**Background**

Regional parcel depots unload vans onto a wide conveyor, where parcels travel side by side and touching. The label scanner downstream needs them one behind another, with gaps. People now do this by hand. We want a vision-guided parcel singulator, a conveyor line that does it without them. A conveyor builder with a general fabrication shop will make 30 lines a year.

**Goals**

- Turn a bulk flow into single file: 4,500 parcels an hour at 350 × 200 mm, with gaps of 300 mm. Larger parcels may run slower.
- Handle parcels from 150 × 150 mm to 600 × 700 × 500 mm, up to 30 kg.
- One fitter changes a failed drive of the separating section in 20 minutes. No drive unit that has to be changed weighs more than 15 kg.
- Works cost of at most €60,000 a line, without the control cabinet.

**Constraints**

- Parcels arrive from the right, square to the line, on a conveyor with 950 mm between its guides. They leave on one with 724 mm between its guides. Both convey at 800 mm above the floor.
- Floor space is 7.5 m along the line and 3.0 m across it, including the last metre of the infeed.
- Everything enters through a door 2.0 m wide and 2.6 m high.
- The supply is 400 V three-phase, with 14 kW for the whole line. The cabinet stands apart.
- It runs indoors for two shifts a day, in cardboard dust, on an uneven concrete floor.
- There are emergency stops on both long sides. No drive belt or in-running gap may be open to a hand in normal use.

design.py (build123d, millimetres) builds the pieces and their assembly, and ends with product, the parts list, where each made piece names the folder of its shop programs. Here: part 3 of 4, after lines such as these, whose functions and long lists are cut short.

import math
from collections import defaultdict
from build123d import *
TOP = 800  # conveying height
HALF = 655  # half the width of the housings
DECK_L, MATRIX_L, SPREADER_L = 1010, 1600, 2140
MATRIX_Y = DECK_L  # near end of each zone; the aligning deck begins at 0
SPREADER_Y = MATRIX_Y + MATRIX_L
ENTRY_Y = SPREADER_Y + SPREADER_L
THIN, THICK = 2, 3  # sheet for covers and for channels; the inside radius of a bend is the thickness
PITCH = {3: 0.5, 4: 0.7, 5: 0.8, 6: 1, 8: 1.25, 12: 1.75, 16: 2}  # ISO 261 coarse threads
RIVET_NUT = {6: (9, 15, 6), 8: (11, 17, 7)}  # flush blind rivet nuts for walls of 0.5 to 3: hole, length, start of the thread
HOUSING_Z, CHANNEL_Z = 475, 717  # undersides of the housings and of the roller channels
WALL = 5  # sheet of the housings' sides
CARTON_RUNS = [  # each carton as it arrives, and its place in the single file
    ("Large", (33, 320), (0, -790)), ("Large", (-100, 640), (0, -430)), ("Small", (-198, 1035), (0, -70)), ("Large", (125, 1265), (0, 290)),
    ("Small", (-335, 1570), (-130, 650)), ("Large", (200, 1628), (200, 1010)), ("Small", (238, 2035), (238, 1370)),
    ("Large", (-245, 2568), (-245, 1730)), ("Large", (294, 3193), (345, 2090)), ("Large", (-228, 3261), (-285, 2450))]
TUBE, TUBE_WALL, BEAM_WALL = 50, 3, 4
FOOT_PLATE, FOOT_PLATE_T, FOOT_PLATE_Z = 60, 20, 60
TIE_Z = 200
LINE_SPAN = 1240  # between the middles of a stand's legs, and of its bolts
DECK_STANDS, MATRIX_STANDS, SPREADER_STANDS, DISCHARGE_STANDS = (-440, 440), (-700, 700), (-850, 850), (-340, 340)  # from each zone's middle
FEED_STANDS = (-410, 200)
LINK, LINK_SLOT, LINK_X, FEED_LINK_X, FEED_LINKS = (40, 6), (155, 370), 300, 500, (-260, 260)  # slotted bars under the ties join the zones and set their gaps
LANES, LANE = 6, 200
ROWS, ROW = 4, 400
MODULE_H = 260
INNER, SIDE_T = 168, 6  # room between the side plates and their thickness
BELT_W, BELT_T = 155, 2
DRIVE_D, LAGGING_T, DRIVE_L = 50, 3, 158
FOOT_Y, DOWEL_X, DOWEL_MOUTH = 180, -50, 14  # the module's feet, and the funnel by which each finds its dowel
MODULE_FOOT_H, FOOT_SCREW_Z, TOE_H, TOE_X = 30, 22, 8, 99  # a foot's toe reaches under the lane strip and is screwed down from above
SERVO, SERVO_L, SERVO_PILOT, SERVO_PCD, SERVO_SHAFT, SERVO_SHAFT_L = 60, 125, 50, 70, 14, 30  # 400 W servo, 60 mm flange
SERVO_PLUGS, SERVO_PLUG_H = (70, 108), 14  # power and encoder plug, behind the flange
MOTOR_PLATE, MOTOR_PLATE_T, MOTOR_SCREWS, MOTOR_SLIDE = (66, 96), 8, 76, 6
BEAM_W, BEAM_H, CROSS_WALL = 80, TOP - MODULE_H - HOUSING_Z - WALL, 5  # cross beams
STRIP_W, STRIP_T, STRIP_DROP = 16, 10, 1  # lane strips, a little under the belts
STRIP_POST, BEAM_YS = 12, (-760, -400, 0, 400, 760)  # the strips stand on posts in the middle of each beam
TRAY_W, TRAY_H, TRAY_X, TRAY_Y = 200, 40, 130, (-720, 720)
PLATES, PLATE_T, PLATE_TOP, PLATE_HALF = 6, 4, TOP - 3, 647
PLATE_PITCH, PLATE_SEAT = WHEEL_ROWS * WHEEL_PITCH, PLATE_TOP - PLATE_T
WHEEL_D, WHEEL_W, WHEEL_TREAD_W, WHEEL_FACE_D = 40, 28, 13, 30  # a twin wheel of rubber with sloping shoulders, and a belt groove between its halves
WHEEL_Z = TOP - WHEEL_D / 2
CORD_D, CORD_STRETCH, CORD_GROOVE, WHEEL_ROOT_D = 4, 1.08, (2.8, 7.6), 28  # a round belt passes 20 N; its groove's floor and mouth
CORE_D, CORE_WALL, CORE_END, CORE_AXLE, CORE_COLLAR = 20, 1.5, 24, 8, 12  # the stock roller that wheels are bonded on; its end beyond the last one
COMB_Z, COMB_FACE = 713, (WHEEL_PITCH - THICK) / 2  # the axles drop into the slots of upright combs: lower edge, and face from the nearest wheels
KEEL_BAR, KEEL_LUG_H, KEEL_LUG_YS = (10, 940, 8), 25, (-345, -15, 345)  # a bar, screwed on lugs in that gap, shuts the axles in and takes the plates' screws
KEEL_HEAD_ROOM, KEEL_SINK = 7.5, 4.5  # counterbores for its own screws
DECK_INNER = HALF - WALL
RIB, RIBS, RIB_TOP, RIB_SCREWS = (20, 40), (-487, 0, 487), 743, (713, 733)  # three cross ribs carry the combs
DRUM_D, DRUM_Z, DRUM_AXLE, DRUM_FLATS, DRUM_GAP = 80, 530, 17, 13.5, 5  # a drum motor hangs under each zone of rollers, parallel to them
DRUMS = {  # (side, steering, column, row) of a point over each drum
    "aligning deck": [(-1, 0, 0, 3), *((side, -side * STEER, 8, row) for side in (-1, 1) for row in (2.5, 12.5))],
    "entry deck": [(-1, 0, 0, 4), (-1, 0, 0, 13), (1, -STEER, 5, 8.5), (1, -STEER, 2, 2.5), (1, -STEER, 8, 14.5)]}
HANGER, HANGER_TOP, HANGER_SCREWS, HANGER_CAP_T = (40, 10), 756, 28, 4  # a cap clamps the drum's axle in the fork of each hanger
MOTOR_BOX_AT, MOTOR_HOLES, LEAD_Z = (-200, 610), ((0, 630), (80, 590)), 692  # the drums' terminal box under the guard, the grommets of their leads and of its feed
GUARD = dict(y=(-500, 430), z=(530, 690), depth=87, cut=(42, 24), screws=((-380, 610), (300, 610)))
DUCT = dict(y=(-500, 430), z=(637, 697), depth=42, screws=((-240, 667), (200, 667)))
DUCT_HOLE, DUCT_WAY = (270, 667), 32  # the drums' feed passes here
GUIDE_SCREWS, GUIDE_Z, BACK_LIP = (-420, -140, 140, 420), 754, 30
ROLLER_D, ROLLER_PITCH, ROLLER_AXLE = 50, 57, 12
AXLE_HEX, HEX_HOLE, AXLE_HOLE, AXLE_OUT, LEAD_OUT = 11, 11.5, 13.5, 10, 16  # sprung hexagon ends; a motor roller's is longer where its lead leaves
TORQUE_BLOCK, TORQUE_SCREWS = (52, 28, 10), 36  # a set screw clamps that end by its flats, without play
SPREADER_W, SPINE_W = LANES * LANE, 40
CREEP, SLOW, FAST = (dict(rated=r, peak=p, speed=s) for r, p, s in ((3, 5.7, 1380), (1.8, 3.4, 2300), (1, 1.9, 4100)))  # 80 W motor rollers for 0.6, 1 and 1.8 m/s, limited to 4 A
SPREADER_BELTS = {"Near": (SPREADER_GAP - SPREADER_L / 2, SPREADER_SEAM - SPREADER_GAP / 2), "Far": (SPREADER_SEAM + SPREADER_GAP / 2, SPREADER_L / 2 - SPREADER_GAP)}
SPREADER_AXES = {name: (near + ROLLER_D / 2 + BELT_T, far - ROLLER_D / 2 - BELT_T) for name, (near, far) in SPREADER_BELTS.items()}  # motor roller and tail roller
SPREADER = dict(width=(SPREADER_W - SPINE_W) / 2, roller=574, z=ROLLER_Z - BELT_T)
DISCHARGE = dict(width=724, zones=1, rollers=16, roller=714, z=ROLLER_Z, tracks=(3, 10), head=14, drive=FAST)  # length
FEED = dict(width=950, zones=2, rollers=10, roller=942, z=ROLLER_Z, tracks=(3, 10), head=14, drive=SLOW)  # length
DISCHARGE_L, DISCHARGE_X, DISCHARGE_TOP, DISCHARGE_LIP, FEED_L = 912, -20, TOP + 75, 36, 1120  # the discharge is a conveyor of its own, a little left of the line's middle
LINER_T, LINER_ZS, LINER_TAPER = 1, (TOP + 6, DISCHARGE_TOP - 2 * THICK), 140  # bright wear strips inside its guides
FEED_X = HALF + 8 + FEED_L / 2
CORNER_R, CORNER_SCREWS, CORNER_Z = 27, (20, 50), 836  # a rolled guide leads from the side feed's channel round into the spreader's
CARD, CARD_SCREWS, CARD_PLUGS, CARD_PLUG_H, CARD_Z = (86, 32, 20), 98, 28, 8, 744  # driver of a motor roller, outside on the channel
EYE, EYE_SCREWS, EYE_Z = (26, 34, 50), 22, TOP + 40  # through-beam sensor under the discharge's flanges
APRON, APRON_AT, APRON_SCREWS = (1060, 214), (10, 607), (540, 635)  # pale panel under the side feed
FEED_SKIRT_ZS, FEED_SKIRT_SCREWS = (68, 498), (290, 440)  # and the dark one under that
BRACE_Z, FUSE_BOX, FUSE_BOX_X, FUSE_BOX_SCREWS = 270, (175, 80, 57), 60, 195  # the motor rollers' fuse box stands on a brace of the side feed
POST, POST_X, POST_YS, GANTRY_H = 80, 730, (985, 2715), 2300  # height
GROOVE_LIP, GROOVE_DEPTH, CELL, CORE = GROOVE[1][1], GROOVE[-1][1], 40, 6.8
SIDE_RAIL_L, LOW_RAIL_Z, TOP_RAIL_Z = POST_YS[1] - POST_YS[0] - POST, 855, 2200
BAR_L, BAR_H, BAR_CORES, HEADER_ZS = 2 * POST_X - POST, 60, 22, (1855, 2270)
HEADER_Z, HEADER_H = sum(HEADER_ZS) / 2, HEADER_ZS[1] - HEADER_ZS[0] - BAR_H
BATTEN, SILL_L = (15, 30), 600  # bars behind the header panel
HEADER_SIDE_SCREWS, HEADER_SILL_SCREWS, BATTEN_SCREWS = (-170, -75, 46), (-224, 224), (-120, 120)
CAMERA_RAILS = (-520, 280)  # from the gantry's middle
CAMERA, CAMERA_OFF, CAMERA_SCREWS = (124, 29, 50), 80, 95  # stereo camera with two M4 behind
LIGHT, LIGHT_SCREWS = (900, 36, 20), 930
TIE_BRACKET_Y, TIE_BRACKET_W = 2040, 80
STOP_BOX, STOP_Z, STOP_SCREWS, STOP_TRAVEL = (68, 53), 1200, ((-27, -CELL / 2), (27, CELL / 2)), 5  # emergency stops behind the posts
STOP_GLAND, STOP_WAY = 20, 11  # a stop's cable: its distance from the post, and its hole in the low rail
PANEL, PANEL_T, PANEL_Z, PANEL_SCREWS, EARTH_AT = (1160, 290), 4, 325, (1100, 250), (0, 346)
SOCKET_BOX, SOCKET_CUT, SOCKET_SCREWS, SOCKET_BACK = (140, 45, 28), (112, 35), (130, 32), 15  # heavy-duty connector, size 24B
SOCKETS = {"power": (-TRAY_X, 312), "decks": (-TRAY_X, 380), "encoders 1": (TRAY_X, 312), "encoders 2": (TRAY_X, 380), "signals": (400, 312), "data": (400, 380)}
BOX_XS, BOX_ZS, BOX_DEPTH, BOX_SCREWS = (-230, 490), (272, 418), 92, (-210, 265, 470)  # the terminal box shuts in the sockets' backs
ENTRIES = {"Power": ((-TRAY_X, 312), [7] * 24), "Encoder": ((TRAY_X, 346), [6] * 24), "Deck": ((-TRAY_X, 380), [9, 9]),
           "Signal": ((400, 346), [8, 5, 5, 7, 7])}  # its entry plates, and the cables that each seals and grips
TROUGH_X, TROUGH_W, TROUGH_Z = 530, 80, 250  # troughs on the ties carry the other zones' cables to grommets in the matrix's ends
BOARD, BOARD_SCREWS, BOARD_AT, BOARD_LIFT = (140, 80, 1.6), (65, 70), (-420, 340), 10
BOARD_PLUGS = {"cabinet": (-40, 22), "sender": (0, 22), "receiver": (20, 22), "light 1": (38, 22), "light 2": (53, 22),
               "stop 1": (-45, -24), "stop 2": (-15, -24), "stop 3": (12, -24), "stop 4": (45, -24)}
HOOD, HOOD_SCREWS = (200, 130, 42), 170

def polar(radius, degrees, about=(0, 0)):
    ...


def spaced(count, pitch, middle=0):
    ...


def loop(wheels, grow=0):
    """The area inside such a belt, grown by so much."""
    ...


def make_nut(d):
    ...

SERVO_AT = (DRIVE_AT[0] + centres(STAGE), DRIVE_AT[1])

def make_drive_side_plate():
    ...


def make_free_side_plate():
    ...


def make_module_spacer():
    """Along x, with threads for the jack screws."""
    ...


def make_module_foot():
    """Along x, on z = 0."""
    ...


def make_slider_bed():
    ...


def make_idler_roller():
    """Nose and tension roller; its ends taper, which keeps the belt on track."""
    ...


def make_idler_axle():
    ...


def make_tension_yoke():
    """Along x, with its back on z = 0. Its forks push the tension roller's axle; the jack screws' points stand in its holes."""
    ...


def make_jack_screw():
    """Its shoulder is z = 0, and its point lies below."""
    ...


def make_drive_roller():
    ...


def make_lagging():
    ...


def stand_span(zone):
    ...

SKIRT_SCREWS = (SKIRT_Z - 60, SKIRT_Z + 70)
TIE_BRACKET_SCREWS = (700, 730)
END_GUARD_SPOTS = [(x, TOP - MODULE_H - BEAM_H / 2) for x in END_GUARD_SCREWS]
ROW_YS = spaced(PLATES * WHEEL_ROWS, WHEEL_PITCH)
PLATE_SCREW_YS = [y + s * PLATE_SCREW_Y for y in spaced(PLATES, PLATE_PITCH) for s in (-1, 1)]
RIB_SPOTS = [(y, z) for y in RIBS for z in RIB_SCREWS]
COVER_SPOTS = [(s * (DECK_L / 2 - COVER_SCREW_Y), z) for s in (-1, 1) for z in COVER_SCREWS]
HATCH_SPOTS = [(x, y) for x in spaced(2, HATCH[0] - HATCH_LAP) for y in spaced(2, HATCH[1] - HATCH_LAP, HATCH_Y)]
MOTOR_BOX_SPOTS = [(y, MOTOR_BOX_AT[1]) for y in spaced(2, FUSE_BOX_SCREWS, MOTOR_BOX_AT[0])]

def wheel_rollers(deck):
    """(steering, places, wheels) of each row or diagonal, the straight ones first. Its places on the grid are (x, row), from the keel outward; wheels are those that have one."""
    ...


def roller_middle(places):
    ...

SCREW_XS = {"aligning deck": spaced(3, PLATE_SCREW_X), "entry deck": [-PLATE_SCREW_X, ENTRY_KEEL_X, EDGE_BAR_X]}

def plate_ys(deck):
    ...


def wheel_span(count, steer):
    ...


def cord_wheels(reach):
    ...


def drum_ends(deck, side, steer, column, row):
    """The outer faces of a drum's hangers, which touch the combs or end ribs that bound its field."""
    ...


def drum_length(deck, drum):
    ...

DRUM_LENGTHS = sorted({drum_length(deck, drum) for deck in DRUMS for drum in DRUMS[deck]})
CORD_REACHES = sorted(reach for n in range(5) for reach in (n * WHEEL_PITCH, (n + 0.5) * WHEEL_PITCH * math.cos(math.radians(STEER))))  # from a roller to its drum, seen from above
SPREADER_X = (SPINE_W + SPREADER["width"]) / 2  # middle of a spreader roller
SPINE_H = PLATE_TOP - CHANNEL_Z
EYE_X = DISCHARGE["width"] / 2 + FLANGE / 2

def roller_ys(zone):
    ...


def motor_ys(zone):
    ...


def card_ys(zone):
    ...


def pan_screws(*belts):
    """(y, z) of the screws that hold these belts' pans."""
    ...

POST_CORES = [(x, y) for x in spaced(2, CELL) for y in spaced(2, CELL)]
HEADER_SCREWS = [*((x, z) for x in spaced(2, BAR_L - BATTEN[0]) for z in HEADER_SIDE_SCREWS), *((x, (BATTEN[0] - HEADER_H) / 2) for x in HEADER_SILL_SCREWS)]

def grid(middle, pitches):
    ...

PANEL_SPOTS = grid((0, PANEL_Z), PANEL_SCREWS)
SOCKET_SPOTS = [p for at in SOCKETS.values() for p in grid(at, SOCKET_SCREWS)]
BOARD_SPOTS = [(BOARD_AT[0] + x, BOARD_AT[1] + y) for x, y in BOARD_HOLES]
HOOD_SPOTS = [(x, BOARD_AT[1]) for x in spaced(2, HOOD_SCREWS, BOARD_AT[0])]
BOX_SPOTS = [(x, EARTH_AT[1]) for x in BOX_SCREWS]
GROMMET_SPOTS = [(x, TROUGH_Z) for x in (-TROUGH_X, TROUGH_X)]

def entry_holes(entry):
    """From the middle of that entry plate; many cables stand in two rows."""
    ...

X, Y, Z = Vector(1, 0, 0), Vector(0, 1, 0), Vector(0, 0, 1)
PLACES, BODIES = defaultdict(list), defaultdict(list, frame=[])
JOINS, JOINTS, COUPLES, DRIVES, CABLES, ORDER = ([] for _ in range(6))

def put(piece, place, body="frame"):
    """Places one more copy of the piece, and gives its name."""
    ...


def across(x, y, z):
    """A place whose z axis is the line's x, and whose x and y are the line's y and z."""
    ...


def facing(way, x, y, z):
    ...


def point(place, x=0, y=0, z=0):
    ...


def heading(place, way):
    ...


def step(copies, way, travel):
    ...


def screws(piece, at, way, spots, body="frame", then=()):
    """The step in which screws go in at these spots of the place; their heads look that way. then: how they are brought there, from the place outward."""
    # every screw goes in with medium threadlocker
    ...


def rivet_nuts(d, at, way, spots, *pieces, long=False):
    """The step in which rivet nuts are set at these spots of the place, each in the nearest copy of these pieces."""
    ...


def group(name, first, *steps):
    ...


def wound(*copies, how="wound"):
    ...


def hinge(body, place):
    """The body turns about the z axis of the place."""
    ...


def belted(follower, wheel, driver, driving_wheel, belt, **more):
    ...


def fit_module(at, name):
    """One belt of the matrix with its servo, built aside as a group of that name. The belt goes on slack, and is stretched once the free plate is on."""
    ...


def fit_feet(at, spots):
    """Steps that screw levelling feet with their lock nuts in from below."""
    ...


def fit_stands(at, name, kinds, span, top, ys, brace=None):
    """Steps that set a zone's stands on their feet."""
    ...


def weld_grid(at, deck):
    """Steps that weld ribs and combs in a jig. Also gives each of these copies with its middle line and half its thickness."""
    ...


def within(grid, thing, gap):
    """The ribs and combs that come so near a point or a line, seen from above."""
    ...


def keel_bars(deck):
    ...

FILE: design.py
def fit_drums(at, deck, grid):
    """Steps that weld the hangers on and lift the drums into them. Also gives (body, shell, steering, start, end) of each."""
    welds, steps, drums = [], [], []
    for k, drum in enumerate(DRUMS[deck]):
        (start, end), body, piece = drum_ends(deck, *drum), f"{deck} zone {k + 1} drum", f"Drum motor {DRUM_LENGTHS.index(drum_length(deck, drum)) + 1}"
        place = at * Pos((start + end) / 2) * Rot(0, 0, drum[1]) * across(0, 0, DRUM_Z)
        unit = [put(f"{piece} axle", place), put(piece, place, hinge(body, place))]
        # The inverters run the entry deck's wheels at 0.6 m/s. The cameras set the matrix's hand-over and the aligning deck's wheels by the parcel's size, so that it doesn't slide
        # on past the centre line: 2.2 and 1.75 m/s up to 250 wide by 400 long, 1.7 and 1 up to 400 wide, 1.2 and 0.5 up to 500 wide, 0.8 and 0.25 up to 600 wide.
        DRIVES.append({"joint": body, "by": unit, "rated": 3.9, "peak": 6.2, "speed": 1920})  # 74 N and 1.75 m/s at the wheels of a zone; a parcel of 30 kg rolls with 15 N
        drums.append((body, unit[1], drum[1], start, end))
        steps.append(step(unit, -Z, 100))
        for tip, inward in ((start, end - start), (end, start - end)):
            wide = Z.cross(inward).normalized()
            face = at * Location(Plane(tip + Z * DRUM_Z, x_dir=wide, z_dir=inward))
            hanger, cap = put("Drum hanger", face), face * Location(Plane((0, -DRUM_AXLE / 2, HANGER[1] / 2), x_dir=X, z_dir=Y))
            JOINS.extend([hanger, other, "weld"] for other in within(grid, Edge.make_line(*(tip + wide * x for x in spaced(2, HANGER[0]))), 0.1))  # MAG fillets on both sides
            welds.append(step(hanger, -Z, 60))
            steps += [step(put("Hanger cap", cap), -Z, 50), screws("Button screw M5x14", cap, -Z, [(x, 0, -HANGER_CAP_T) for x in spaced(2, HANGER_SCREWS)])]
    return [*welds, *steps], drums


def cord_choices(grid, drums, steer, wheels):
    """The wheels of a roller from which a belt has a free way down to the nearest drum, by their track on that drum: (drum, mm along it)."""
    axis, square = Vector(*polar(1, steer)), Vector(*polar(1, steer + 90))
    reach, k = min((((drum[3] - roller_middle(wheels)).dot(square), k) for k, drum in enumerate(drums) if drum[2] == steer), key=lambda found: round(abs(found[0])))
    (start, end), rim, choices = drums[k][3:], HANGER[1] + DRUM_GAP + 2 * CORD_D, {}
    for x, row in wheels:
        spot, lean = Vector(x, ROW_YS[row]), square * math.copysign(1, reach)
        strands = Edge.make_line(spot + lean * (0.12 * abs(reach) - WHEEL_D / 2), spot + lean * (0.42 * abs(reach) + COMB_FACE))  # where they pass the ribs and the leads under them
        if rim < (spot - start).dot(axis) < (end - start).length - rim and not within(grid, strands, CORD_D):
            choices[k, round((spot - start).dot(axis))] = x, row
    return reach, choices


def share_tracks(choices):
    """A track of its own for each roller that has a choice."""
    taken = {}

    def settle(roller, tried):
        for track in choices[roller]:
            if track not in tried:
                tried.add(track)
                if track not in taken or settle(taken[track], tried):
                    taken[track] = roller
                    return True

    for roller in choices:
        settle(roller, set())
    return {roller: track for track, roller in taken.items()}


def fit_wheel_rollers(at, deck, grid, drums):
    """Steps that drop the rollers into the combs. A round belt runs from one wheel of each to the drum of its zone; only a lone wheel in a deck's corner idles."""
    rollers, steps, cords = [roller for roller in wheel_rollers(deck) if roller[2]], [], []
    ways = {k: cord_choices(grid, drums, steer, wheels) for k, (steer, _, wheels) in enumerate(rollers) if len(wheels) > 1 or 0 < wheels[0][1] < len(ROW_YS) - 1}
    tracks = share_tracks({k: choices for k, (_, choices) in ways.items()})
    for k, (steer, places, wheels) in enumerate(rollers):
        body, piece, lying = f"{deck} roller {k + 1}", f"{'Diagonal' if steer else 'Straight'} roller {len(places)}", Rot(0, 0, steer) * across(0, 0, WHEEL_Z)
        place = at * Pos(roller_middle(places)) * lying
        unit = [put(piece, place, hinge(body, place)), put(f"{piece} axle", place)]
        tyres = {(x, row): put("Deck wheel", at * Pos(x, ROW_YS[row]) * lying, body) for x, row in sorted(wheels)}
        JOINS.extend([tyre, unit[0], "glue"] for tyre in tyres.values())  # cold bonded, in a spacing jig
        ORDER.append(group(body, unit, step(list(tyres.values()), heading(place, Z), round(wheel_span(len(places), steer)) + 70)))
        steps.append(step("@" + body, Z, 50))
        if k in ways:
            (reach, choices), (drum, shell, *_) = ways[k], drums[tracks[k][0]]
            (x, row), size = choices[tracks[k]], sum(other < abs(reach) + 0.1 for other in CORD_REACHES)
            cords.append(put(f"Round belt {size}", at * Pos(x, ROW_YS[row]) * lying * Rot(0, 0, math.degrees(math.atan2(DRUM_Z - WHEEL_Z, reach)))))
            belted(body, tyres[x, row], drum, shell, cords[-1])
    return [*steps, wound(*cords)]


def fit_side_cover(at, piece, sizes, s, wall):
    """Steps that screw the guard (s = -1) or the duct (s = 1) onto its standoffs."""
    outer = s * (HALF + sizes["depth"])
    standoffs = [put(f"{piece} standoff", at * facing(X * s, s * HALF, *spot)) for spot in sizes["screws"]]
    cover = put(piece, at * Location(Plane((outer, 0, 0), x_dir=Y * -s, z_dir=X * -s)))
    return [rivet_nuts(6, at, X * s, [(s * HALF, *spot) for spot in sizes["screws"]], wall, long=True),
            step(standoffs, X * s, 20), step(cover, X * s, 100), screws("Button screw M6x12", at, X * s, [(outer, *spot) for spot in sizes["screws"]])]


def fit_deck(at, name):
    """Five drum motors turn the wheel rollers above them. The welded grid is built aside with all of these, and screwed between the sides."""
    entry = name == "entry deck"
    walls = {-1: "Deck drive side", 1: "Deck feed side" if entry else "Deck duct side"}
    steps, grid = weld_grid(at, name)
    hanging, drums = fit_drums(at, name, grid)
    ORDER.append({"group": f"{name} grid", "steps": [
        *steps, *hanging, *fit_wheel_rollers(at, name, grid, drums), step([put("Keel bar", at * Pos(x, 0, PLATE_SEAT)) for x in keel_bars(name)], Z, 20),
        screws("Cap screw M4x12", at, Z, [(x, y, PLATE_SEAT - KEEL_SINK) for x in keel_bars(name) for y in KEEL_LUG_YS])]})
    steps = [
        *fit_stands(at, name, ("Line", "Line"), LINE_SPAN, HOUSING_Z, DECK_STANDS), step(put(walls[-1], at), Z, 20), step(put("Deck floor", at * Pos(0, 0, HOUSING_Z + WALL)), X, 80),
        step(f"@{name} grid", X, 80), step(put(walls[1], at), X, 80),
        *(screws("Countersunk screw M6x20", at, X * s, [(s * HALF, *spot) for spot in RIB_SPOTS]) for s in (-1, 1)),
        *(screws("Hexagon bolt M8x25", at, Z, [(x, y, HOUSING_Z + WALL + THIN) for x in spaced(2, LINE_SPAN)], then=[Y * math.copysign(120, y)]) for y in DECK_STANDS),
        *(step([put("Grommet", at * across(s * (HALF - WALL / 2), *spot)) for spot in spots], X * s, 15) for s, spots in ((1, [DUCT_HOLE]), (-1, MOTOR_HOLES))),
        step(put("Motor box", at * across(-HALF, *MOTOR_BOX_AT) * Rot(0, 180, 0)), -X, 20), screws("Button screw M6x12", at, -X, [(-HALF - 3, *spot) for spot in MOTOR_BOX_SPOTS])]

    # plates and covers
    steps += [step([put("Entry plate" if entry else "Deck plate", at * Pos(0, y, PLATE_TOP)) for y in plate_ys(name)], Z, 20),
              screws("Black screw M4x12", at, Z, [(x, y, PLATE_TOP) for x in SCREW_XS[name] for y in PLATE_SCREW_YS])]
    for s in (-1, 1):
        face = at * Location(Plane((0, s * (DECK_L - 1) / 2, 0), x_dir=X * s, z_dir=Y * -s))
        steps.append(step(put("Back wall" if entry and s > 0 else "End cover", face), Y * s, 40))
    steps += [screws("Button screw M5x8", at, X * s, [(s * (HALF + (THICK if entry and y > 0 else THIN)), y, z) for y, z in COVER_SPOTS]) for s in (-1, 1)]
    floor = at * Pos(0, 0, HOUSING_Z + WALL)
    steps += [*fit_side_cover(at, "Drive guard", GUARD, -1, walls[-1]), *fit_side_cover(at, "Cable duct", DUCT, 1, walls[1]),
              rivet_nuts(6, floor, -Z, [(*spot, 0) for spot in HATCH_SPOTS], "Deck floor"),
              {"put": [put("Deck hatch", floor)], "path": [[0, 0, -70], [0, -1000, 0]]}, screws("Button screw M6x16", floor, -Z, [(*spot, -THICK) for spot in HATCH_SPOTS]),
              *fit_troughs(at, "Deck trough", DECK_STANDS, (1,) if entry else (-1, 1))]
    if entry:
        steps += [step(put("Entry guide", at * Rot(0, 0, 180)), -X, 80), screws("Button screw M5x8", at, -X, [(-HALF - THICK, y, GUIDE_Z) for y in GUIDE_SCREWS])]
    ORDER.append({"group": name, "steps": steps})


# ---------------------------------------------------------------- cables
PANEL_Y = MATRIX_Y + MATRIX_L / 2 + MATRIX_STANDS[1] + TUBE / 2  # the connector panel's inner face
LOOM_X, LOOM_Z = HALF + 17, 310  # outside cables come down beside the housings and cross to their troughs at this height; their ties are left off
SOCKET_Y = PANEL_Y + PANEL_T - SOCKET_BACK  # the sockets' terminals
LOOM, TAKEN = [], set()


def cable(d, *points, finish="black rubber"):
    """A cable through these corners, each rounded to five diameters where there is room."""
    path = [Vector(p) for p in points]
    legs = [b - a for a, b in zip(path, path[1:])]
    room = [leg.length / (2.05 if 0 < k < len(legs) - 1 else 1.05) for k, leg in enumerate(legs)]
    ways = [leg.normalized() for leg in legs]
    through = [(path[0], ways[0])]
    for k, corner in enumerate(path[1:-1]):
        cut = min(5 * d, room[k], room[k + 1])
        through += [(corner - ways[k] * cut, ways[k]), (corner + ways[k + 1] * cut, ways[k + 1])]
    through.append((path[-1], ways[-1]))
    CABLES.append({"d": d, "finish": finish, "through": [["frame", [round(v, 1) for v in at], [round(v, 3) for v in way]] for at, way in through]})


def trough_track(side, far):
    """The x and z of one more cable in a trough and its grommet, on that side and at the matrix's far or near end."""
    LOOM.append((side, far))
    return polar(7.5, 72 * LOOM.count((side, far)), (side * TROUGH_X, TROUGH_Z))


def to_socket(socket, entry, hole, y):
    """A cable's corners from y, through that hole of an entry plate, to the back of a socket."""
    (u, v), (x, z) = entry_holes(entry)[hole], ENTRIES[entry][0]
    level = SOCKETS[socket][1]
    jog = [(x + u, PANEL_Y - BOX_DEPTH + 22, z + v), (x + u, SOCKET_Y - 16, level + v)] if level != z else []
    return [(x + u, y, z + v), *([(x + u, PANEL_Y - BOX_DEPTH - 12, z + v)] if jog else []), *jog, (x + u, SOCKET_Y, level + v)]


def to_plug(d, plug, y):
    """A cable's corners from y, under the modules, to a socket of the panel or a plug of the junction board."""
    if plug in SOCKETS:
        entry = "Deck" if plug == "decks" else "Signal"
        hole = next(k for k, size in enumerate(ENTRIES[entry][1]) if size == d and (entry, k) not in TAKEN)
        TAKEN.add((entry, hole))
        return to_socket(plug, entry, hole, y)
    (x, z), rise = (a + b for a, b in zip(BOARD_AT, BOARD_PLUGS[plug])), PANEL_Y - HOOD[2] + 8
    return [(x, y, LOOM_Z), (x, y + 50, LOOM_Z), (x, rise - 60, TROUGH_Z - 5), (x, rise, TROUGH_Z - 5), (x, rise, z), (x, PANEL_Y - BOARD_LIFT - BOARD[2], z)]


def cable_home(d, plug, *points):
    """A cable that goes on from its last corner, beside the line, along a trough and into the matrix."""
    side, y, z = points[-1]
    (x, level), turn = trough_track(math.copysign(1, side), y > PANEL_Y), PANEL_Y - 180 - 10 * len(LOOM)
    down = [(side, y, LOOM_Z)] if z > LOOM_Z + 50 else []
    cable(d, *points, *down, (x, y, LOOM_Z), (x, y + math.copysign(80, PANEL_Y - y), level), (x, turn + math.copysign(80, y - PANEL_Y), level), (x, turn, LOOM_Z), *to_plug(d, plug, turn))


def fit_troughs(at, piece, stands, sides):
    """Steps that screw a zone's troughs on its ties."""
    top, spots = at * Pos(0, 0, TIE_Z + TUBE / 2), [(s * TROUGH_X, y) for s in sides for y in stands]
    return [rivet_nuts(6, top, Z, [(*spot, 0) for spot in spots], "Line tie"), step([put(piece, top * Pos(s * TROUGH_X, 0)) for s in sides], -Y, SPREADER_L),
            screws("Button screw M6x16", top, Z, [(*spot, THIN) for spot in spots])]

def wire_servo(at, row, lane):
    """A module's power and encoder cables hang in a loop, long enough to lift it out and unplug it, and run along their trays to the panel."""
    hole = lane * ROWS + row
    for socket, entry, plug, level, finish in (("power", "Power", SERVO_PLUGS[0], 460, "orange rubber"), (f"encoders {hole % 2 + 1}", "Encoder", SERVO_PLUGS[1], 440, "green rubber")):
        x, y, z = point(at, INNER / 2 - MOTOR_PLATE_T - plug, SERVO_AT[0], SERVO_AT[1] - SERVO / 2 - SERVO_PLUG_H)
        track, floor = SOCKETS[socket][0] + 7.5 * (hole - 11.5), TIE_Z + TUBE / 2 + 2 * THIN + 4
        drop = y - 230 - 10 * lane if row else y - 60
        slack = [(x, drop, level)] if row else [(x, y + 220, level), (track, y + 220, level - 100)]
        cable(ENTRIES[entry][1][hole], (x, y, z), (x, y, level), *slack, (track, drop, level - 100), (track, drop, floor), (track, PANEL_Y - 250, floor),
              *to_socket(socket, entry, hole, PANEL_Y - 150), finish=finish)


def wire_deck(middle, deck):
    """Each drum's lead leaves its axle, runs under the combs to the middle rib, and along that to the terminal box. The box's feed goes round by the far rib and through the duct."""
    lane, outside, box, duct = 45 - DECK_INNER, -HALF - 35, MOTOR_BOX_AT[0] + FUSE_BOX[0] / 2, HALF + 33
    for k, drum in enumerate(DRUMS[deck]):
        tip, other = sorted(drum_ends(deck, *drum), key=lambda end: (abs(end.Y) > ROW_YS[-2] + HANGER[0], -round(abs(end.X))))
        (x, y, _), (u, v) = tip + (tip - other).normalized() * 30, polar(7.5, 72 * k, MOTOR_HOLES[0])
        low, way = [(x, y)], [(x, u)]
        if (deck, drum[1]) == ("aligning deck", 0):  # this lead stays under the steered rollers' belts, and rises at the near rib
            low, way = [(x, y), (x, RIBS[0])], [(lane + 30, RIBS[0]), (lane + 30, u)]
        points = [(tip.X, tip.Y, DRUM_Z), *((*p, DRUM_Z) for p in low), *((*p, LEAD_Z) for p in [low[-1], *way]),
                  (lane - 15, u, LEAD_Z), (lane - 15, u, v), (outside - u, u, v), (outside - u, box, v)]
        cable(7, *(Vector(p) + Y * middle for p in points))
    (u, v), (hole, level), end = MOTOR_HOLES[1], DUCT_HOLE, DUCT["y"][1]
    points = [(outside, box, v), (outside, u, v), (lane, u, v), (lane, RIBS[-1], v), (lane, RIBS[-1], LEAD_Z), (DECK_INNER - 30, RIBS[-1], LEAD_Z), (DECK_INNER - 30, hole, level),
              (duct, hole, level), (LOOM_X, end - 20, level), (LOOM_X, end + 50, level), (LOOM_X, end + 50, 420), (LOOM_X, end - 60, 420)]
    cable_home(9, "decks", *(Vector(p) + Y * middle for p in points))


# ---------------------------------------------------------------- matrix
def module_name(row, lane):
    return f"row {row + 1} lane {lane + 1}"


def fit_sheet(piece, face, spots, *walls, long=False):
    """Steps that screw a cover onto rivet nuts."""
    return [rivet_nuts(6, face, Z, [(*p, 0) for p in spots], *walls, long=long), step(put(piece, face), heading(face, Z), 30),
            screws("Button screw M6x20" if long else "Button screw M6x16", face, Z, [(*p, THIN) for p in spots])]


def fit_panels():
    """Steps for the end skirt, and for the connector panel, which is built aside with its sockets, earth stud, terminal box and junction board."""
    at, near = (Location(Plane.XZ.offset(-y)) for y in (PANEL_Y, 2 * MATRIX_Y + MATRIX_L - PANEL_Y))
    kinds = {"power": "Servo", "encoders 1": "Encoder", "encoders 2": "Encoder", "data": "Data"}
    sockets = [put(f"{kinds.get(name, 'Panel')} socket", at * Pos(*p, -PANEL_T) * Rot(180, 0, 0)) for name, p in SOCKETS.items()]
    (x, z), inside, outside, under = EARTH_AT, PANEL_Y - 9, PANEL_Y + PANEL_T + 3.3, TIE_Z - TUBE / 2 - LINK[1] - 3
    for way in ([(SOCKETS["decks"][0] + SOCKET_CUT[0] / 2 - 1.5, inside, SOCKETS["decks"][1]), (x - 3, inside, z)],
                [(x, outside, z), (x, outside + 30, z), (x, outside + 30, under), (-LINK_X, outside + 30, under), (-LINK_X, PANEL_Y - TUBE / 2 + 7, under)]):
        cable(5, *way, finish="#9aa81e plastic")
    cable(7, *to_plug(7, "signals", PANEL_Y - 175)[::-1], *to_plug(7, "cabinet", PANEL_Y - 175))  # 24 V, lights and both stop channels
    panel, gasket = put("Connector panel", at), put("Box gasket", at)
    JOINS.append([gasket, panel, "glue"])
    ORDER.append(group(
        "connector panel", panel, screws("Button screw M6x16", at, -Z, [(*EARTH_AT, -PANEL_T)]), step(put("Lock nut", at * Pos(*EARTH_AT)), -Y, 20),
        step(sockets, Y, 30), screws("Button screw M4x8", at, -Z, [(*p, -PANEL_T - 4) for p in SOCKET_SPOTS]),
        step([put("Board standoff", at * Pos(*p)) for p in BOARD_SPOTS], -Y, 10), step(put("Junction board", at * Pos(*BOARD_AT, BOARD_LIFT)), -Y, 20),
        screws("Button screw M3x6", at, Z, [(*p, BOARD_LIFT + BOARD[2]) for p in BOARD_SPOTS]),
        step([put("Hood standoff", at * Pos(*p)) for p in HOOD_SPOTS], -Y, 10), step(put("Board hood", at * Pos(*BOARD_AT, HOOD[2]) * Rot(0, 180, 0)), -Y, 50),
        screws("Button screw M4x8", at, Z, [(*p, HOOD[2]) for p in HOOD_SPOTS]),
        step(gasket, -Y, 30), step([put("Box standoff", at * Pos(*p)) for p in BOX_SPOTS], -Y, 10), step(put("Terminal box", at * Pos(0, 0, BOX_DEPTH) * Rot(0, 180, 0)), -Y, 100),
        screws("Button screw M4x8", at, Z, [(*p, BOX_DEPTH) for p in BOX_SPOTS]),
        step([put(f"{entry} cable entry", at * Pos(*p, BOX_DEPTH - THIN / 2)) for entry, (p, _) in ENTRIES.items()], -Y, 15),
        step([put("Panel grommet", at * Pos(*p, -PANEL_T / 2)) for p in GROMMET_SPOTS], Y, 15)))
    return [
        rivet_nuts(6, at, -Z, [(*p, 0) for p in PANEL_SPOTS], "Panel beam", "Panel tie", long=True), step("@connector panel", Y, 120),
        screws("Button screw M6x20", at, -Z, [(*p, -PANEL_T) for p in PANEL_SPOTS]),
        *fit_sheet("End skirt", near * Pos(0, PANEL_Z), grid((0, 0), PANEL_SCREWS), "Panel beam", "Panel tie", long=True),
        step([put("Skirt grommet", near * Pos(*p, THIN / 2)) for p in GROMMET_SPOTS], -Y, 15)]


def fit_matrix(at):
    """Twenty-four modules on a welded frame; each lifts out upward once the strip on its right and the two screws under that are off."""
    seat, gaps = TOP - MODULE_H, spaced(LANES + 1, LANE)
    sides = [put("Matrix side", at * Rot(0, 0, turn)) for turn in (0, 180)]
    beams = [put("Cross beam", at * Pos(0, y, seat - BEAM_H / 2)) for y in BEAM_YS]
    posts = [(x, y) for x in gaps for y in BEAM_YS]
    JOINS.extend([beam, side, "weld"] for beam in beams for side in sides)  # MAG fillets
    ORDER.append(group("matrix frame", beams, step(sides[0], X, 80), step(sides[1], -X, 80),
                       step([put("Strip post", at * Pos(*p, TOP - STRIP_DROP - STRIP_T)) for p in posts], Z, MODULE_H),
                       screws("Cap screw M6x16", at, -Z, [(*p, seat - CROSS_WALL) for p in posts]) | {"travel": 80}))

    feet = [(x, y + s * FOOT_Y) for y in spaced(ROWS, ROW) for x in spaced(LANES, LANE) for s in (1, -1)]
    skirt_x, ties = (LINE_SPAN + TUBE) / 2, at * Pos(0, 0, TIE_Z + TUBE / 2)
    floor_screws = [(s * x, y, z) for s in (-1, 1) for x, z in ((TRAY_X, 2 * THIN), (TROUGH_X, THIN)) for y in MATRIX_STANDS]
    steps = [*fit_stands(at, "matrix", ("Panel", "Panel"), LINE_SPAN, HOUSING_Z, MATRIX_STANDS),
             rivet_nuts(6, ties, Z, [(x, y, 0) for x, y, _ in floor_screws], "Panel tie"),
             *({"put": [put("Matrix floor", ties * Rot(0, 0, 90 - 90 * s))], "path": [[0, 0, 5], [-60 * s, 0, 0], [0, -1500, 0]]} for s in (-1, 1)),
             step([put("Cable tray", ties * Pos(x, 0, THIN)) for x in (-TRAY_X, TRAY_X)], -Y, 1500), screws("Button screw M6x16", ties, Z, floor_screws), *fit_panels(),
             step("@matrix frame", Z, 20),
             *(screws("Hexagon bolt M8x25", at, Z, [(s * LINE_SPAN / 2, y, HOUSING_Z + WALL) for y in MATRIX_STANDS], then=(X * -80 * s, Z * 350)) for s in (-1, 1))]
    dowels = [put("Dowel", at * Pos(x + DOWEL_X, y, seat - 6)) for x, y in feet]
    JOINS.extend([dowel, beams[round(y / ROW + ROWS / 2)], "press"] for dowel, (_, y) in zip(dowels, feet))
    steps.append(step(dowels, Z, 20))
    for row, y in enumerate(spaced(ROWS, ROW)):
        for lane, x in enumerate(spaced(LANES, LANE)):
            fit_module(at * Pos(x, y, TOP), module_name(row, lane))
            wire_servo(at * Pos(x, y, TOP), row, lane)
            steps.append(step("@" + module_name(row, lane), Z, MODULE_H + 10))
    steps += [screws("Cap screw M6x16", at, Z, [(x + TOE_X, y, seat + TOE_H) for x, y in feet]) | {"travel": MODULE_H + 10},
              step([put("Lane strip", at * Pos(x, 0, TOP - STRIP_DROP)) for x in gaps], Z, 20),
              screws("Countersunk screw M5x20", at, Z, [(*p, TOP - STRIP_DROP) for p in posts])]
    for turn in (0, 180):
        face = at * Rot(0, 0, turn) * across(skirt_x, 0, 0)
        steps += fit_sheet("Skirt", face, [(y, z) for y in MATRIX_STANDS for z in SKIRT_SCREWS], "Housing leg")
    steps += fit_sheet("End guard", at * Location(Plane((0, MATRIX_L / 2, 0), x_dir=-X, z_dir=Y)), END_GUARD_SPOTS, "Cross beam", long=True)
    ORDER.append({"group": "matrix", "steps": steps})


# ---------------------------------------------------------------- roller zones
def fit_roller(place, body, kind, drive=None, s=1):
    """Gives its tube and its axle; with a drive it is a motor roller. The place's z points to side s."""
    piece = f"{kind} motor roller" if drive else f"{kind} roller"
    unit = [put(piece, place, hinge(body, place * Rot(90 - 90 * s, 0, 0))), put(f"{piece} axle", place)]
    if drive:
        DRIVES.append({"joint": body, "by": unit[::-1], **drive})
    return unit


def fit_drivers(at, zone, web, s=1):
    """Steps for the driver cards and torque blocks on the channel of side s, and the places of the cards."""
    cards = [at * Location(Plane((s * web, y, CARD_Z), x_dir=Y, z_dir=X * s)) for y in card_ys(zone)]
    steps = [step([put("Driver card", card) for card in cards], heading(at, X * s), 50),
             screws("Button screw M3x6", at, X * s, [(s * (web + 3), y, CARD_Z) for card in card_ys(zone) for y in spaced(2, CARD_SCREWS, card)])]
    for y, card in zip(motor_ys(zone), cards):
        block, tip, plug = at * Location(Plane((s * web, y, zone["z"]), x_dir=Y * s, z_dir=X * s)), LEAD_OUT - THICK, CARD[2] + CARD_PLUG_H
        steps += [step(put("Torque block", block), heading(block, Z), 50), screws("Button screw M5x14", block, Z, [(x, 0, TORQUE_BLOCK[2]) for x in spaced(2, TORQUE_SCREWS)]),
                  screws("Set screw M5x10", block, Y, [(0, AXLE_HEX / 2 + 10, TORQUE_BLOCK[2] / 2)], then=[heading(block, Z * 60)])]
        cable(4, point(block, z=tip), point(block, z=tip + plug + 6), point(card, z=plug + 18), point(card, z=plug))
    for near, far in zip(cards, cards[1:]):
        cable(7, *bus_plug(near, 1), *bus_plug(far, -1)[::-1])
    return steps, cards


def fit_rollers(at, name, kind, zone):
    """Steps for a row of rollers with their heads on the right; in each zone a motor roller drives the others through ribbed belts."""
    places = [at * across(0, y, zone["z"]) for y in roller_ys(zone)]
    units, belts, count, lead = [], [], zone["rollers"], zone["rollers"] // 2
    for z in range(zone["zones"]):
        row, tubes = places[z * count:(z + 1) * count], []
        bodies = [f"{name} zone {z + 1}" + (f" roller {k + 1}" if k != lead else "") for k in range(count)]
        for k, (place, body) in enumerate(zip(row, bodies)):
            units += fit_roller(place, body, kind, zone["drive"] if k == lead else None)
            tubes.append(units[-2])
        for k in range(count - 1):
            belts.append(put("Roller belt", row[k] * Pos(0, 0, zone["roller"] / 2 - zone["tracks"][k % 2])))
            driven, driver = (k, k + 1) if k < lead else (k + 1, k)
            belted(bodies[driven], tubes[driven], bodies[driver], tubes[driver], belts[-1], ratio=1)
    return [step(units, heading(at, X), 30), wound(*belts[::2]), wound(*belts[1::2])]


def bus_plug(card, s):
    """The first two corners of the bus cable that leaves a driver card at its near (s = -1) or far end."""
    return [point(card, s * CARD_PLUGS, 0, CARD[2] + CARD_PLUG_H + out) for out in (0, 26)]


def stand_bolts(at, span, ys):
    return [screws("Hexagon bolt M8x25", at, Z, [(s * span / 2, y, CHANNEL_Z + THICK) for y in ys], then=[heading(at, X * 60 * s)]) for s in (-1, 1)]


def fit_roller_lane(at, name, kind, zone, stands, steps):
    """Goes on from these steps, which set up its stands."""
    before, way, (after, cards) = fit_rollers(at, name, kind, zone), heading(at, X), fit_drivers(at, zone, zone["width"] / 2 + THICK)
    left, right = (put(f"{kind} channel", at * Rot(0, 0, turn)) for turn in (180, 0))
    return [*steps, step(left, Z, 20), *before, step(right, way, 30), *stand_bolts(at, stand_span(zone), stands), *after], cards


def fit_discharge(at):
    steps, cards = fit_roller_lane(at, "discharge", "Discharge", DISCHARGE, DISCHARGE_STANDS,
                                   fit_stands(at, "discharge", ["Discharge"] * 2, stand_span(DISCHARGE), CHANNEL_Z, DISCHARGE_STANDS))
    for s, plug in ((-1, "sender"), (1, "receiver")):
        eye = at * Rot(0, 0, 90 - 90 * s) * Pos(EYE_X, 0, DISCHARGE_TOP - THICK)
        steps += [step(put("Photo eye", eye), X * s, 40), screws("Black screw M3x8", eye, Z, [(0, y, THICK) for y in spaced(2, EYE_SCREWS)])]
        liner = put("Guide liner", at * across(s * (DISCHARGE["width"] - LINER_T) / 2, 0, 0))
        JOINS.append([liner, f"Discharge channel-{1 if s < 0 else 2}", "glue"])  # acrylic transfer tape
        steps.append(step(liner, Z, 80))
        x, y, z = point(eye, EYE[0] / 2, 0, -40)
        cable_home(4, plug, (x, y, z), (x + s * 15, y, z), (x + s * 15, y, 400), (x + s * 15, 150, 400), (s * LOOM_X, 150, 400))
    ORDER.append({"group": "discharge", "steps": steps})
    return cards


def fit_feed(at):
    face = at * across((stand_span(FEED) - TUBE) / 2 - THIN, 0, 0)
    spots = [(y, z) for y in FEED_STANDS for z in (*FEED_SKIRT_SCREWS, *APRON_SCREWS)]
    box = at * Pos(stand_span(FEED) / 2, FUSE_BOX_X, BRACE_Z + TUBE / 2) * Rot(0, 0, 90)
    steps, cards = fit_roller_lane(at, "side feed", "Feed", FEED, FEED_STANDS, [
        *fit_stands(at, "side feed", ["Feed"] * 2, stand_span(FEED), CHANNEL_Z, FEED_STANDS, "Feed brace"),
        rivet_nuts(6, face, -Z, [(*spot, THIN) for spot in spots], "Channel leg"),
        {"put": [put("Feed skirt", face)], "path": [list(heading(face, way)) for way in (Z * -20, Y * 162, X * 1200)]},
        {"put": [put("Feed apron", face)], "path": [list(heading(face, way)) for way in (Z * -20, Y * -100, X * 1200)]},
        screws("Button screw M6x16", face, -Z, [(*spot, 0) for spot in spots]),
        rivet_nuts(6, box, Z, [(x, 0, 0) for x in spaced(2, FUSE_BOX_SCREWS)], "Feed brace"),
        step(put("Fuse box", box), -Y, 100), screws("Button screw M6x16", box, Z, [(x, 0, 3) for x in spaced(2, FUSE_BOX_SCREWS)])])
    corner = at * Pos(FEED["width"] / 2 + THICK, -FEED_L / 2, CORNER_Z) * Rot(0, 0, 90)
    steps += [step(put("Corner guide", corner), -Y, 40), screws("Button screw M5x6", corner, -Y, [(x, -THICK, 0) for x in CORNER_SCREWS])]
    ORDER.append({"group": "side feed", "steps": steps})
    (x, y, z), plug = point(box, 60, -FUSE_BOX[1] / 2, 30), bus_plug(cards[-1], 1)
    cable(7, (x, y, z), (x, y - 35, z), (plug[1][0], y - 35, CARD_Z), plug[0])
    x, y, z = point(box, -60, -FUSE_BOX[1] / 2, 30)
    cable_home(8, "signals", (x, y, z), (x, y - 50, z), (LOOM_X, y - 50, z))
    return cards


def fit_spreader(at):
    """Four belts, each on its own motor roller. The near ones run faster, and the halves take turns, which draws the cartons apart."""
    spine, spots = put("Spine", at * Pos(0, 0, CHANNEL_Z + SPINE_H / 2) * Rot(0, 0, 90)), pan_screws(*SPREADER_BELTS)
    ORDER.append(group("spine", spine, rivet_nuts(6, at, -Z, [(0, y, CHANNEL_Z) for y in SPREADER_STANDS], "Spine"),
                       *(rivet_nuts(6, at, X * s, [(s * SPINE_W / 2, *spot) for spot in spots], "Spine") for s in (-1, 1))))
    steps = [*fit_stands(at, "spreader", ("Line", "Line"), LINE_SPAN, CHANNEL_Z, SPREADER_STANDS), step("@spine", Z, 20),
             screws("Cap screw M6x25", at, -Z, [(0, y, CHANNEL_Z - BEAM_WALL) for y in SPREADER_STANDS]) | {"travel": 80},
             *fit_troughs(at, "Spreader trough", SPREADER_STANDS, (-1, 1))]
    cards = {}
    for s, hand, bolts in zip((-1, 1), ("Left", "Right"), stand_bolts(at, LINE_SPAN, SPREADER_STANDS)):
        for (name, axes), drive in zip(SPREADER_AXES.items(), (SLOW, CREEP)):
            body = f"{hand.lower()} {name.lower()} spreader"
            pan = put(f"{name} pan", at * Pos(s * SPREADER_X, sum(axes) / 2, TOP - BELT_T) * Rot(0, 0, 90 - 90 * s) * Rot(0, 180, 0))
            ORDER.append(group(f"{body} pan", pan, rivet_nuts(6, at, X * s, [(s * SPREADER_W / 2, *spot) for spot in pan_screws(name)], f"{name} pan")))
            places = [at * Location(Plane((s * SPREADER_X, y, SPREADER["z"]), x_dir=Y, z_dir=X * s)) for y in axes]
            head, tail = fit_roller(places[0], body, "Spreader", drive, s), fit_roller(places[1], f"{body} tail", "Spreader", s=s)
            band = put(f"{name} spreader belt", at * across(s * SPREADER_X, 0, 0))
            belted(f"{body} tail", tail[0], body, head[0], band, ratio=1)
            steps += [step(f"@{body} pan", Z, 50), screws("Button screw M6x16", at, X * s, [(s * (SPINE_W / 2 + THICK), *spot) for spot in pan_screws(name)], then=(Z * -35, X * s * HALF)),
                      step(head + tail, X * s, 30), step(band, X * s, HALF)]
        after, cards[s] = fit_drivers(at, SPREADER, SPREADER_W / 2 + THICK, s)
        steps += [step(put(f"{hand} spreader channel", at), X * s, 30), bolts, screws("Button screw M6x16", at, X * s, [(s * (SPREADER_W / 2 + THICK), *spot) for spot in spots]), *after]
    ORDER.append({"group": "spreader", "steps": steps})
    return cards


# ---------------------------------------------------------------- gantry
def fit_gantry(at):
    """Slotted profiles, screwed end to side; the slot nuts are slid in first."""
    nuts, fittings, half = defaultdict(list), [], (POST_YS[1] - POST_YS[0]) / 2

    def on_groove(profile, face, spots, thickness, screw):
        """Nuts at these x of a face whose x runs along the groove; gives the step for their screws."""
        nuts[profile] += [put("Slot nut", face * Pos(x, 0)) for x in spots]
        return screws(screw, face, Z, [(x, 0, thickness) for x in spots])

    def face(origin, along, out):
        return at * Location(Plane(origin, x_dir=along, z_dir=out))

    posts = {(sx, sy): put("Right post" if sx * sy < 0 else "Left post", at * Pos(sx * POST_X, sy * half) * Rot(0, 0, 90 + 90 * sy)) for sx in (-1, 1) for sy in (-1, 1)}
    low = {s: put("Low rail", face((s * POST_X, 0, LOW_RAIL_Z), X * s, Y)) for s in (-1, 1)}
    top = {s: put("Top rail", face((s * POST_X, 0, TOP_RAIL_Z), X * s, Y)) for s in (-1, 1)}
    headers = [put("Cross bar", face((0, sy * (half + CELL / 2), z), Z, X)) for sy in (-1, 1) for z in HEADER_ZS]
    rails = [put("Cross bar", face((0, y, TOP_RAIL_Z), Y, X)) for y in CAMERA_RAILS]

    # header
    for profile, piece, origin, out in ((posts[-1, -1], "Header batten", (-BAR_L / 2, HEADER_Z), X), (posts[1, -1], "Header batten", (BAR_L / 2, HEADER_Z), -X),
                                        (headers[0], "Header sill", (0, HEADER_ZS[0] + BAR_H / 2), Z)):
        origin, along = (origin[0], -half - CELL / 2, origin[1]), out.cross(Y)
        fittings += [step(put(piece, face(origin, out, along)), -Y, 40), on_groove(profile, face(origin, along, out), BATTEN_SCREWS, BATTEN[0], "Cap screw M6x25")]
    panel = face((0, THIN - half - POST / 2, HEADER_Z), X, -Y)
    fittings += [step(put("Header panel", panel), -Y, 20), screws("Button screw M5x10", panel, Z, [(*p, THIN) for p in HEADER_SCREWS])]

    # cameras and lights; their cables go down in a groove of each far post
    for k, (rail, y) in enumerate(zip(rails, CAMERA_RAILS)):
        above, below = face((0, y, TOP_RAIL_Z + CELL / 2), X, Z), face((0, y, TOP_RAIL_Z - CELL / 2), X, -Z)
        fittings += [step(put("Camera plate", above), Z, 20), on_groove(rail, above, spaced(2, CELL), THICK, "Button screw M6x12"),
                     step(put("Camera", above * Pos(0, CAMERA_OFF)), -Z, 20), screws("Button screw M4x8", above, Z, [(x, CAMERA_OFF, THICK) for x in spaced(2, CAMERA_SCREWS)]),
                     step(put("Light bar", below), -Z, 20), on_groove(rail, below, spaced(2, LIGHT_SCREWS), 3, "Button screw M6x12")]
        lamp = Vector(point(below, 20 - LIGHT[0] / 2, -LIGHT[1] / 2, LIGHT[2] / 2))
        for s, plug, start in ((1, "data", [point(above, CAMERA[0] / 2 + 20, CAMERA_OFF, -15)]), (-1, f"light {k + 1}", [lamp, lamp + Y * 30])):
            (x, y0, z), inner, groove, level = start[-1], s * (BAR_L / 2 - 22 - 7 * k), POST_YS[1] - CELL / 2, TOP_RAIL_Z - 30
            down, low_z = s * (BAR_L / 2 + 8.5 - 5.5 * k), 490 + 10 * k
            cable_home(5, plug, *start, (x + s * 60, y0, z), (inner - s * 60, y0, level), (inner, y0, level), (inner, groove, level), (inner, groove, level - 60),
                       (down, groove, level - 140), (down, groove, low_z), (s * LOOM_X, groove, low_z - 60))

    # emergency stops
    for k, ((sx, sy), post) in enumerate(posts.items()):
        back = face((sx * POST_X, sy * half + POST / 2, STOP_Z), Z, Y)
        unit = [put("Stop box", back), put("Stop head", back, f"stop {k + 1}")]
        JOINTS.append({"name": f"stop {k + 1}", "type": "slide", "on": "frame", "moves": f"stop {k + 1}", "at": point(back), "axis": list(-Y), "range": [0, STOP_TRAVEL]})
        fittings += [step(unit, Y, 20), *(on_groove(post, back * Pos(0, v), [u], 3, "Cap screw M6x12") | {"travel": 70} for u, v in STOP_SCREWS)]
        (x, y, z), low_z = point(back, -STOP_BOX[0] / 2, 0, STOP_GLAND), 520 + 5 * sy
        cable_home(6, f"stop {k + 1}", (x, y, z), (x, y, low_z), (sx * LOOM_X, y, low_z - 60), *([(sx * LOOM_X, y - 200, low_z - 60)] if sy < 0 else []))

    # brackets to the matrix frame
    ties = []
    for s in (-1, 1):
        bracket = Pos(0, TIE_BRACKET_Y) * Rot(0, 0, 90 - 90 * s)
        ties += [rivet_nuts(8, bracket, X, [(HALF, 0, z) for z in TIE_BRACKET_SCREWS], "Matrix side", long=True),
                 step(put("Tie bracket", bracket), Z, 200), screws("Hexagon bolt M8x25", bracket, X, [(HALF + THICK, 0, z) for z in TIE_BRACKET_SCREWS]),
                 on_groove(low[s], bracket * Location(Plane((BAR_L / 2, 0, LOW_RAIL_Z), x_dir=Y, z_dir=-X)), spaced(2, CELL), THICK, "Cap screw M6x12")]

    def with_nuts(profile, way, travel):
        if profile not in nuts:
            return profile
        ORDER.append(group(f"{profile} with nuts", profile, step(nuts[profile], way, travel)))
        return f"@{profile} with nuts"

    sunk = POST / 2 - GROOVE_DEPTH
    for s in (-1, 1):
        feet = [(s * POST_X, y) for y in (-half, half)]
        caps = [put("Post cap", at * Pos(*p, GANTRY_H)) for p in feet]
        sleeve = put("Cable sleeve", at * Pos(s * POST_X, STOP_GLAND - SIDE_RAIL_L / 2, LOW_RAIL_Z + CELL / 2))
        JOINS.extend([[sleeve, low[s], "press"], *([cap, posts[s, sy], "press"] for cap, sy in zip(caps, (-1, 1)))])
        ORDER.append(group(
            f"gantry side {s}", with_nuts(posts[s, -1], Z, 1200), step(with_nuts(low[s], Y, 800), Y, 20), step(top[s], Y, 20), step(with_nuts(posts[s, 1], Z, 1200), Y, 20),
            *(screws("Cap screw M8x90", at, Y * sy, [(x, sy * (half + sunk), z) for x in spaced(2, CELL, s * POST_X) for z in (LOW_RAIL_Z, TOP_RAIL_Z)]) for sy in (-1, 1)),
            step(sleeve, Z, 50), step(caps, Z, 20), step([put("Post plate", at * Pos(*p, FOOT_PLATE_Z)) for p in feet], -Z, 20),
            screws("Cap screw M8x35", at, -Z, [(x + u, y + v, FOOT_PLATE_Z) for x, y in feet for u, v in POST_CORES]), *fit_feet(at, feet)))
    ends = [*((sy * (half + CELL / 2), z) for sy in (-1, 1) for bar in HEADER_ZS for z in spaced(2, BAR_CORES, bar)), *((y, TOP_RAIL_Z) for bar in CAMERA_RAILS for y in spaced(2, BAR_CORES, bar))]
    ORDER.append(group("gantry", "@gantry side -1", *(step(with_nuts(bar, X, 1200), X, 20) for bar in headers + rails), step("@gantry side 1", X, 20),
                       *(screws("Cap screw M8x90", at, X * s, [(s * (POST_X + sunk), *p) for p in ends]) for s in (-1, 1)), *fittings))
    return ties


# ---------------------------------------------------------------- the whole line
def link_zones():
    """Steps that join each zone to the next, under the ties of their stands."""
    def stands(middle, ys):
        return [middle + y for y in ys]

    ys = [*stands(-DISCHARGE_L / 2, DISCHARGE_STANDS), *stands(DECK_L / 2, DECK_STANDS), *stands(MATRIX_Y + MATRIX_L / 2, MATRIX_STANDS),
          *stands(SPREADER_Y + SPREADER_L / 2, SPREADER_STANDS), *stands(ENTRY_Y + DECK_L / 2, DECK_STANDS)]
    kinds, under, steps = ["Discharge", "Line", "Panel", "Line", "Line"], Pos(0, 0, TIE_Z - TUBE / 2), []
    pairs = [((x, ys[2 * k + 1], kinds[k]), (x, ys[2 * k + 2], kinds[k + 1])) for k in range(4) for x in (-LINK_X, LINK_X)]
    pairs += [((FEED_LINK_X, y, "Line"), (FEED_X + FEED_STANDS[0], to, "Feed")) for y, to in zip(ys[-2:], stands(ENTRY_Y + DECK_L / 2, FEED_LINKS))]
    for ends in pairs:
        turn = math.degrees(math.atan2(ends[1][1] - ends[0][1], ends[1][0] - ends[0][0]))
        path = [[0, 0, -20]] + ([[0, math.copysign(150, turn), 0], [1400, 0, 0]] if ends[1][2] == "Feed" else [])
        steps += [*(rivet_nuts(8, under, -Z, [(x, y, 0)], f"{kind} tie") for x, y, kind in ends),
                  {"put": [put("Zone link", under * Pos(*ends[0][:2]) * Rot(0, 0, turn))], "path": path},
                  screws("Hexagon bolt M8x25", under, -Z, [(x, y, -LINK[1]) for x, y, _ in ends])]
    return steps


def lay_cartons():
    """The cartons only lie on the line; each has room to go once those ahead of it have gone."""
    cartons, ahead = [], {}
    for k, (size, start, end) in enumerate(CARTON_RUNS):
        name, run = f"carton {k + 1}", Vector(end) - Vector(start)
        cartons.append(put(f"{size} carton", Pos(*start, TOP), name))
        JOINTS.append({"name": name, "type": "slide", "on": "frame", "moves": name, "at": [*start, TOP], "axis": list(run.normalized()), "range": [0, round(run.length)],
                       "loose": True, "after": dict(ahead)})
        ahead[name] = round(run.length)
    return {"put": cartons, "path": [[0, 0, 150], [0, -ENTRY_Y, 0]]}


def build():
    """Each zone is built and tested by itself; on site they are set end to end, and the gantry is lowered over the matrix."""
    fit_matrix(Pos(0, MATRIX_Y + MATRIX_L / 2))
    for name, y in (("aligning deck", DECK_L / 2), ("entry deck", ENTRY_Y + DECK_L / 2)):
        fit_deck(Pos(0, y), name)
        wire_deck(y, name)
    spreader = fit_spreader(Pos(0, SPREADER_Y + SPREADER_L / 2))
    discharge = fit_discharge(Pos(DISCHARGE_X, -DISCHARGE_L / 2))
    feed = fit_feed(Pos(FEED_X, ENTRY_Y + DECK_L / 2) * Rot(0, 0, -90))
    ties = fit_gantry(Pos(0, sum(POST_YS) / 2))

    # the motor rollers' bus: fuse box, side feed, right and left spreader, discharge, panel
    start, end = bus_plug(feed[0], -1), bus_plug(spreader[1][-1], 1)
    cable(7, *start, (end[1][0], *start[1][1:]), *end[::-1])
    start, end = bus_plug(spreader[1][0], -1), bus_plug(spreader[-1][-1], 1)
    cable(7, *start, (*start[1][:2], 650), (*end[1][:2], 650), *end[::-1])
    start, end = bus_plug(spreader[-1][0], -1), bus_plug(discharge[0], -1)
    x, z = polar(7.5, 0, (-TROUGH_X, TROUGH_Z))
    cable(7, *start, (*start[1][:2], LOOM_Z), (x, start[1][1], LOOM_Z), (x, start[1][1] - 80, z), (x, 230, z), (x, 130, 380), (0, 130, 380), (0, end[1][1], 380), (*end[1][:2], 380), *end[::-1])
    start = bus_plug(discharge[-1], 1)
    cable_home(7, "signals", *start, (*start[1][:2], 380), (start[1][0] + 20, 130, 380), (LOOM_X, 130, 380))

    ORDER.extend([{"put": ["@matrix"]}, step("@aligning deck", -Y, 50), step("@discharge", -Y, 50), step("@spreader", Y, 50), step("@entry deck", Y, 50), step("@side feed", X, 60),
                  step("@gantry", Z, 950), *ties, *link_zones(), lay_cartons()])


def show(beats=3):
    """The cartons are drawn into single file. Each belt of the matrix runs as fast as the carton nearest to it is to go."""
    moves, angles = [], defaultdict(float)
    runs_on = [(Vector(start), Vector(end) - Vector(start)) for _, start, end in CARTON_RUNS]
    for beat in range(1, beats + 1):
        for joint in (j for j in JOINTS if any(j["name"] == drive["joint"] for drive in DRIVES)):
            _, run = min(runs_on, key=lambda r: (r[0] + r[1] * (beat - 0.5) / beats - Vector(joint["at"][:2])).length)
            diameter = {"drum": WHEEL_D * (DRUM_D + CORD_D) / (WHEEL_ROOT_D + CORD_D), "belt": DRIVE_D}.get(joint["name"].split()[-1], ROLLER_D)
            angles[joint["name"]] += math.degrees(2 * run.length / beats / diameter)
        cartons = {f"carton {k + 1}": run.length * beat / beats for k, (_, run) in enumerate(runs_on)}
        moves.append({"move": {name: round(value) for name, value in {**angles, **cartons}.items()}, "seconds": 6 / beats, "steady": True, "light": True})
    return moves


# ================================================================ the product
STEEL, SHEET, TURNING_STEEL = "mild steel S235", "steel DC01", "free-cutting steel 11SMnPb30"
GALVANISED, LIGHT_SHEET = "galvanised steel DX51D", "aluminium 5052-H32"
ALUMINIUM, PROFILE = "aluminium 6061-T6", "aluminium 6063-T6"
DECK_GREY, WHEEL_GREY, CARTON_BROWN = "#2a2d34 paint", "#74767c plastic", "#c4a878 paint"
BLACK, ZINC, BLACKENED = "#1c2029 paint", "zinc steel", "blackened steel"
SERVO_NAME = "AC servo motor 400 W 220 V 2.8 A, 3000 rpm, 1.27 N m, 60 flange, 17-bit encoder"


def made(material, finish, **more):
    return {"material": material, "finish": finish, **more}


def bought(name, material, finish, grams, *threads, **more):
    return {"bought": name, "material": material, "finish": finish, "grams": grams, **({"threads": list(threads)} if threads else {}), **more}


def belt(name, grams):
    return bought(name, "rubber", "black rubber", grams, flexible=True)


def thread(d, start, end, male=False):
    return {"male": male, "d": d, "pitch": PITCH[d], "from": list(start), "to": list(end)}


def standoff(d, length, stud, grams):
    return bought(f"steel spacer bolt M{d}, {length} long", "steel", ZINC, grams, thread(d, (0, 0, 0), (0, 0, -stud), True), thread(d, (0, 0, length), (0, 0, length - 2 * d)))

def rivet_nut(d, grams, neck=0):
    _, length, start = RIVET_NUT[d]
    name = f"knurled steel blind rivet nut M{d}, flush head, grip {'3 to 5.5' if neck else '0.5 to 3'}"
    return bought(name, "steel", ZINC, grams, thread(d, (0, 0, -start - neck), (0, 0, -length - neck)))


def roller_unit(zone, motor=False):
    """The tube and the axle of a bought roller."""
    name = f"brushless motor roller 48 V 80 W with planetary gear, 50 x {zone['roller']}, hexagon axle 11" if motor else f"conveyor roller 50 x {zone['roller']}, sealed ball bearings, sprung hexagon axle 11"
    name = "crowned " * (zone is SPREADER) + name
    return bought(name, "steel", "stainless steel", round(1.8 * zone["roller"] + 120)), bought(name, "steel", ZINC, round(0.9 * zone["width"] + 1100 * motor))


def core_unit(kind, count, steer):
    """The tube and the axle of the bought roller over so many places."""
    length = round(wheel_span(count, steer) + 2 * CORE_END)
    name = f"light conveyor roller {CORE_D} x {CORE_WALL}, {length} long, plain steel tube, sealed ball bearings, round axle {CORE_AXLE} with spacers"
    return [(f"{kind} roller {count}", bought(name, "steel", BLACKENED, round(0.68 * length + 10))), (f"{kind} roller {count} axle", bought(name, "steel", ZINC, round(0.39 * length + 18)))]


def drum_unit(piece, length):
    name = f"drum motor {DRUM_D} with planetary gear and thermal switch, 140 W 400 V 0.45 A, 320 rpm, 3.9 N m, {length} over its axle"
    return [(piece, bought(name, "steel", ZINC, round(3.8 * length + 400))), (f"{piece} axle", bought(name, "steel", "steel", round(1.8 * length + 3200)))]


def round_belt(reach):
    length = 5 * round(loop(cord_wheels(reach)).outer_wire().length / CORD_STRETCH / 5)
    return bought(f"round drive belt {CORD_D} mm, endless, {length} long", "TPU", "black rubber", round(0.015 * length), flexible=True)


def copies(piece, shape):
    return [place * shape for place in PLACES[piece]]


if __name__ == "__main__":
    build()
    assembly = Compound(children=[
        *copies("Drive side plate", make_drive_side_plate()),  # Drive side plate
        *copies("Free side plate", make_free_side_plate()),  # Free side plate
        *copies("Module spacer", make_module_spacer()),  # Module spacer
        *copies("Module foot", make_module_foot()),  # Module foot
        *copies("Slider bed", make_slider_bed()),  # Slider bed
        *copies("Idler roller", make_idler_roller()),  # Idler roller
        *copies("Idler axle", make_idler_axle()),  # Idler axle
        *copies("Tension yoke", make_tension_yoke()),  # Tension yoke
        *copies("Jack screw", make_jack_screw()),  # Jack screw
        *copies("Jack nut", make_nut(8)),  # Jack nut
        *copies("Drive roller", make_drive_roller()),  # Drive roller
        *copies("Lagging", make_lagging()),  # Lagging
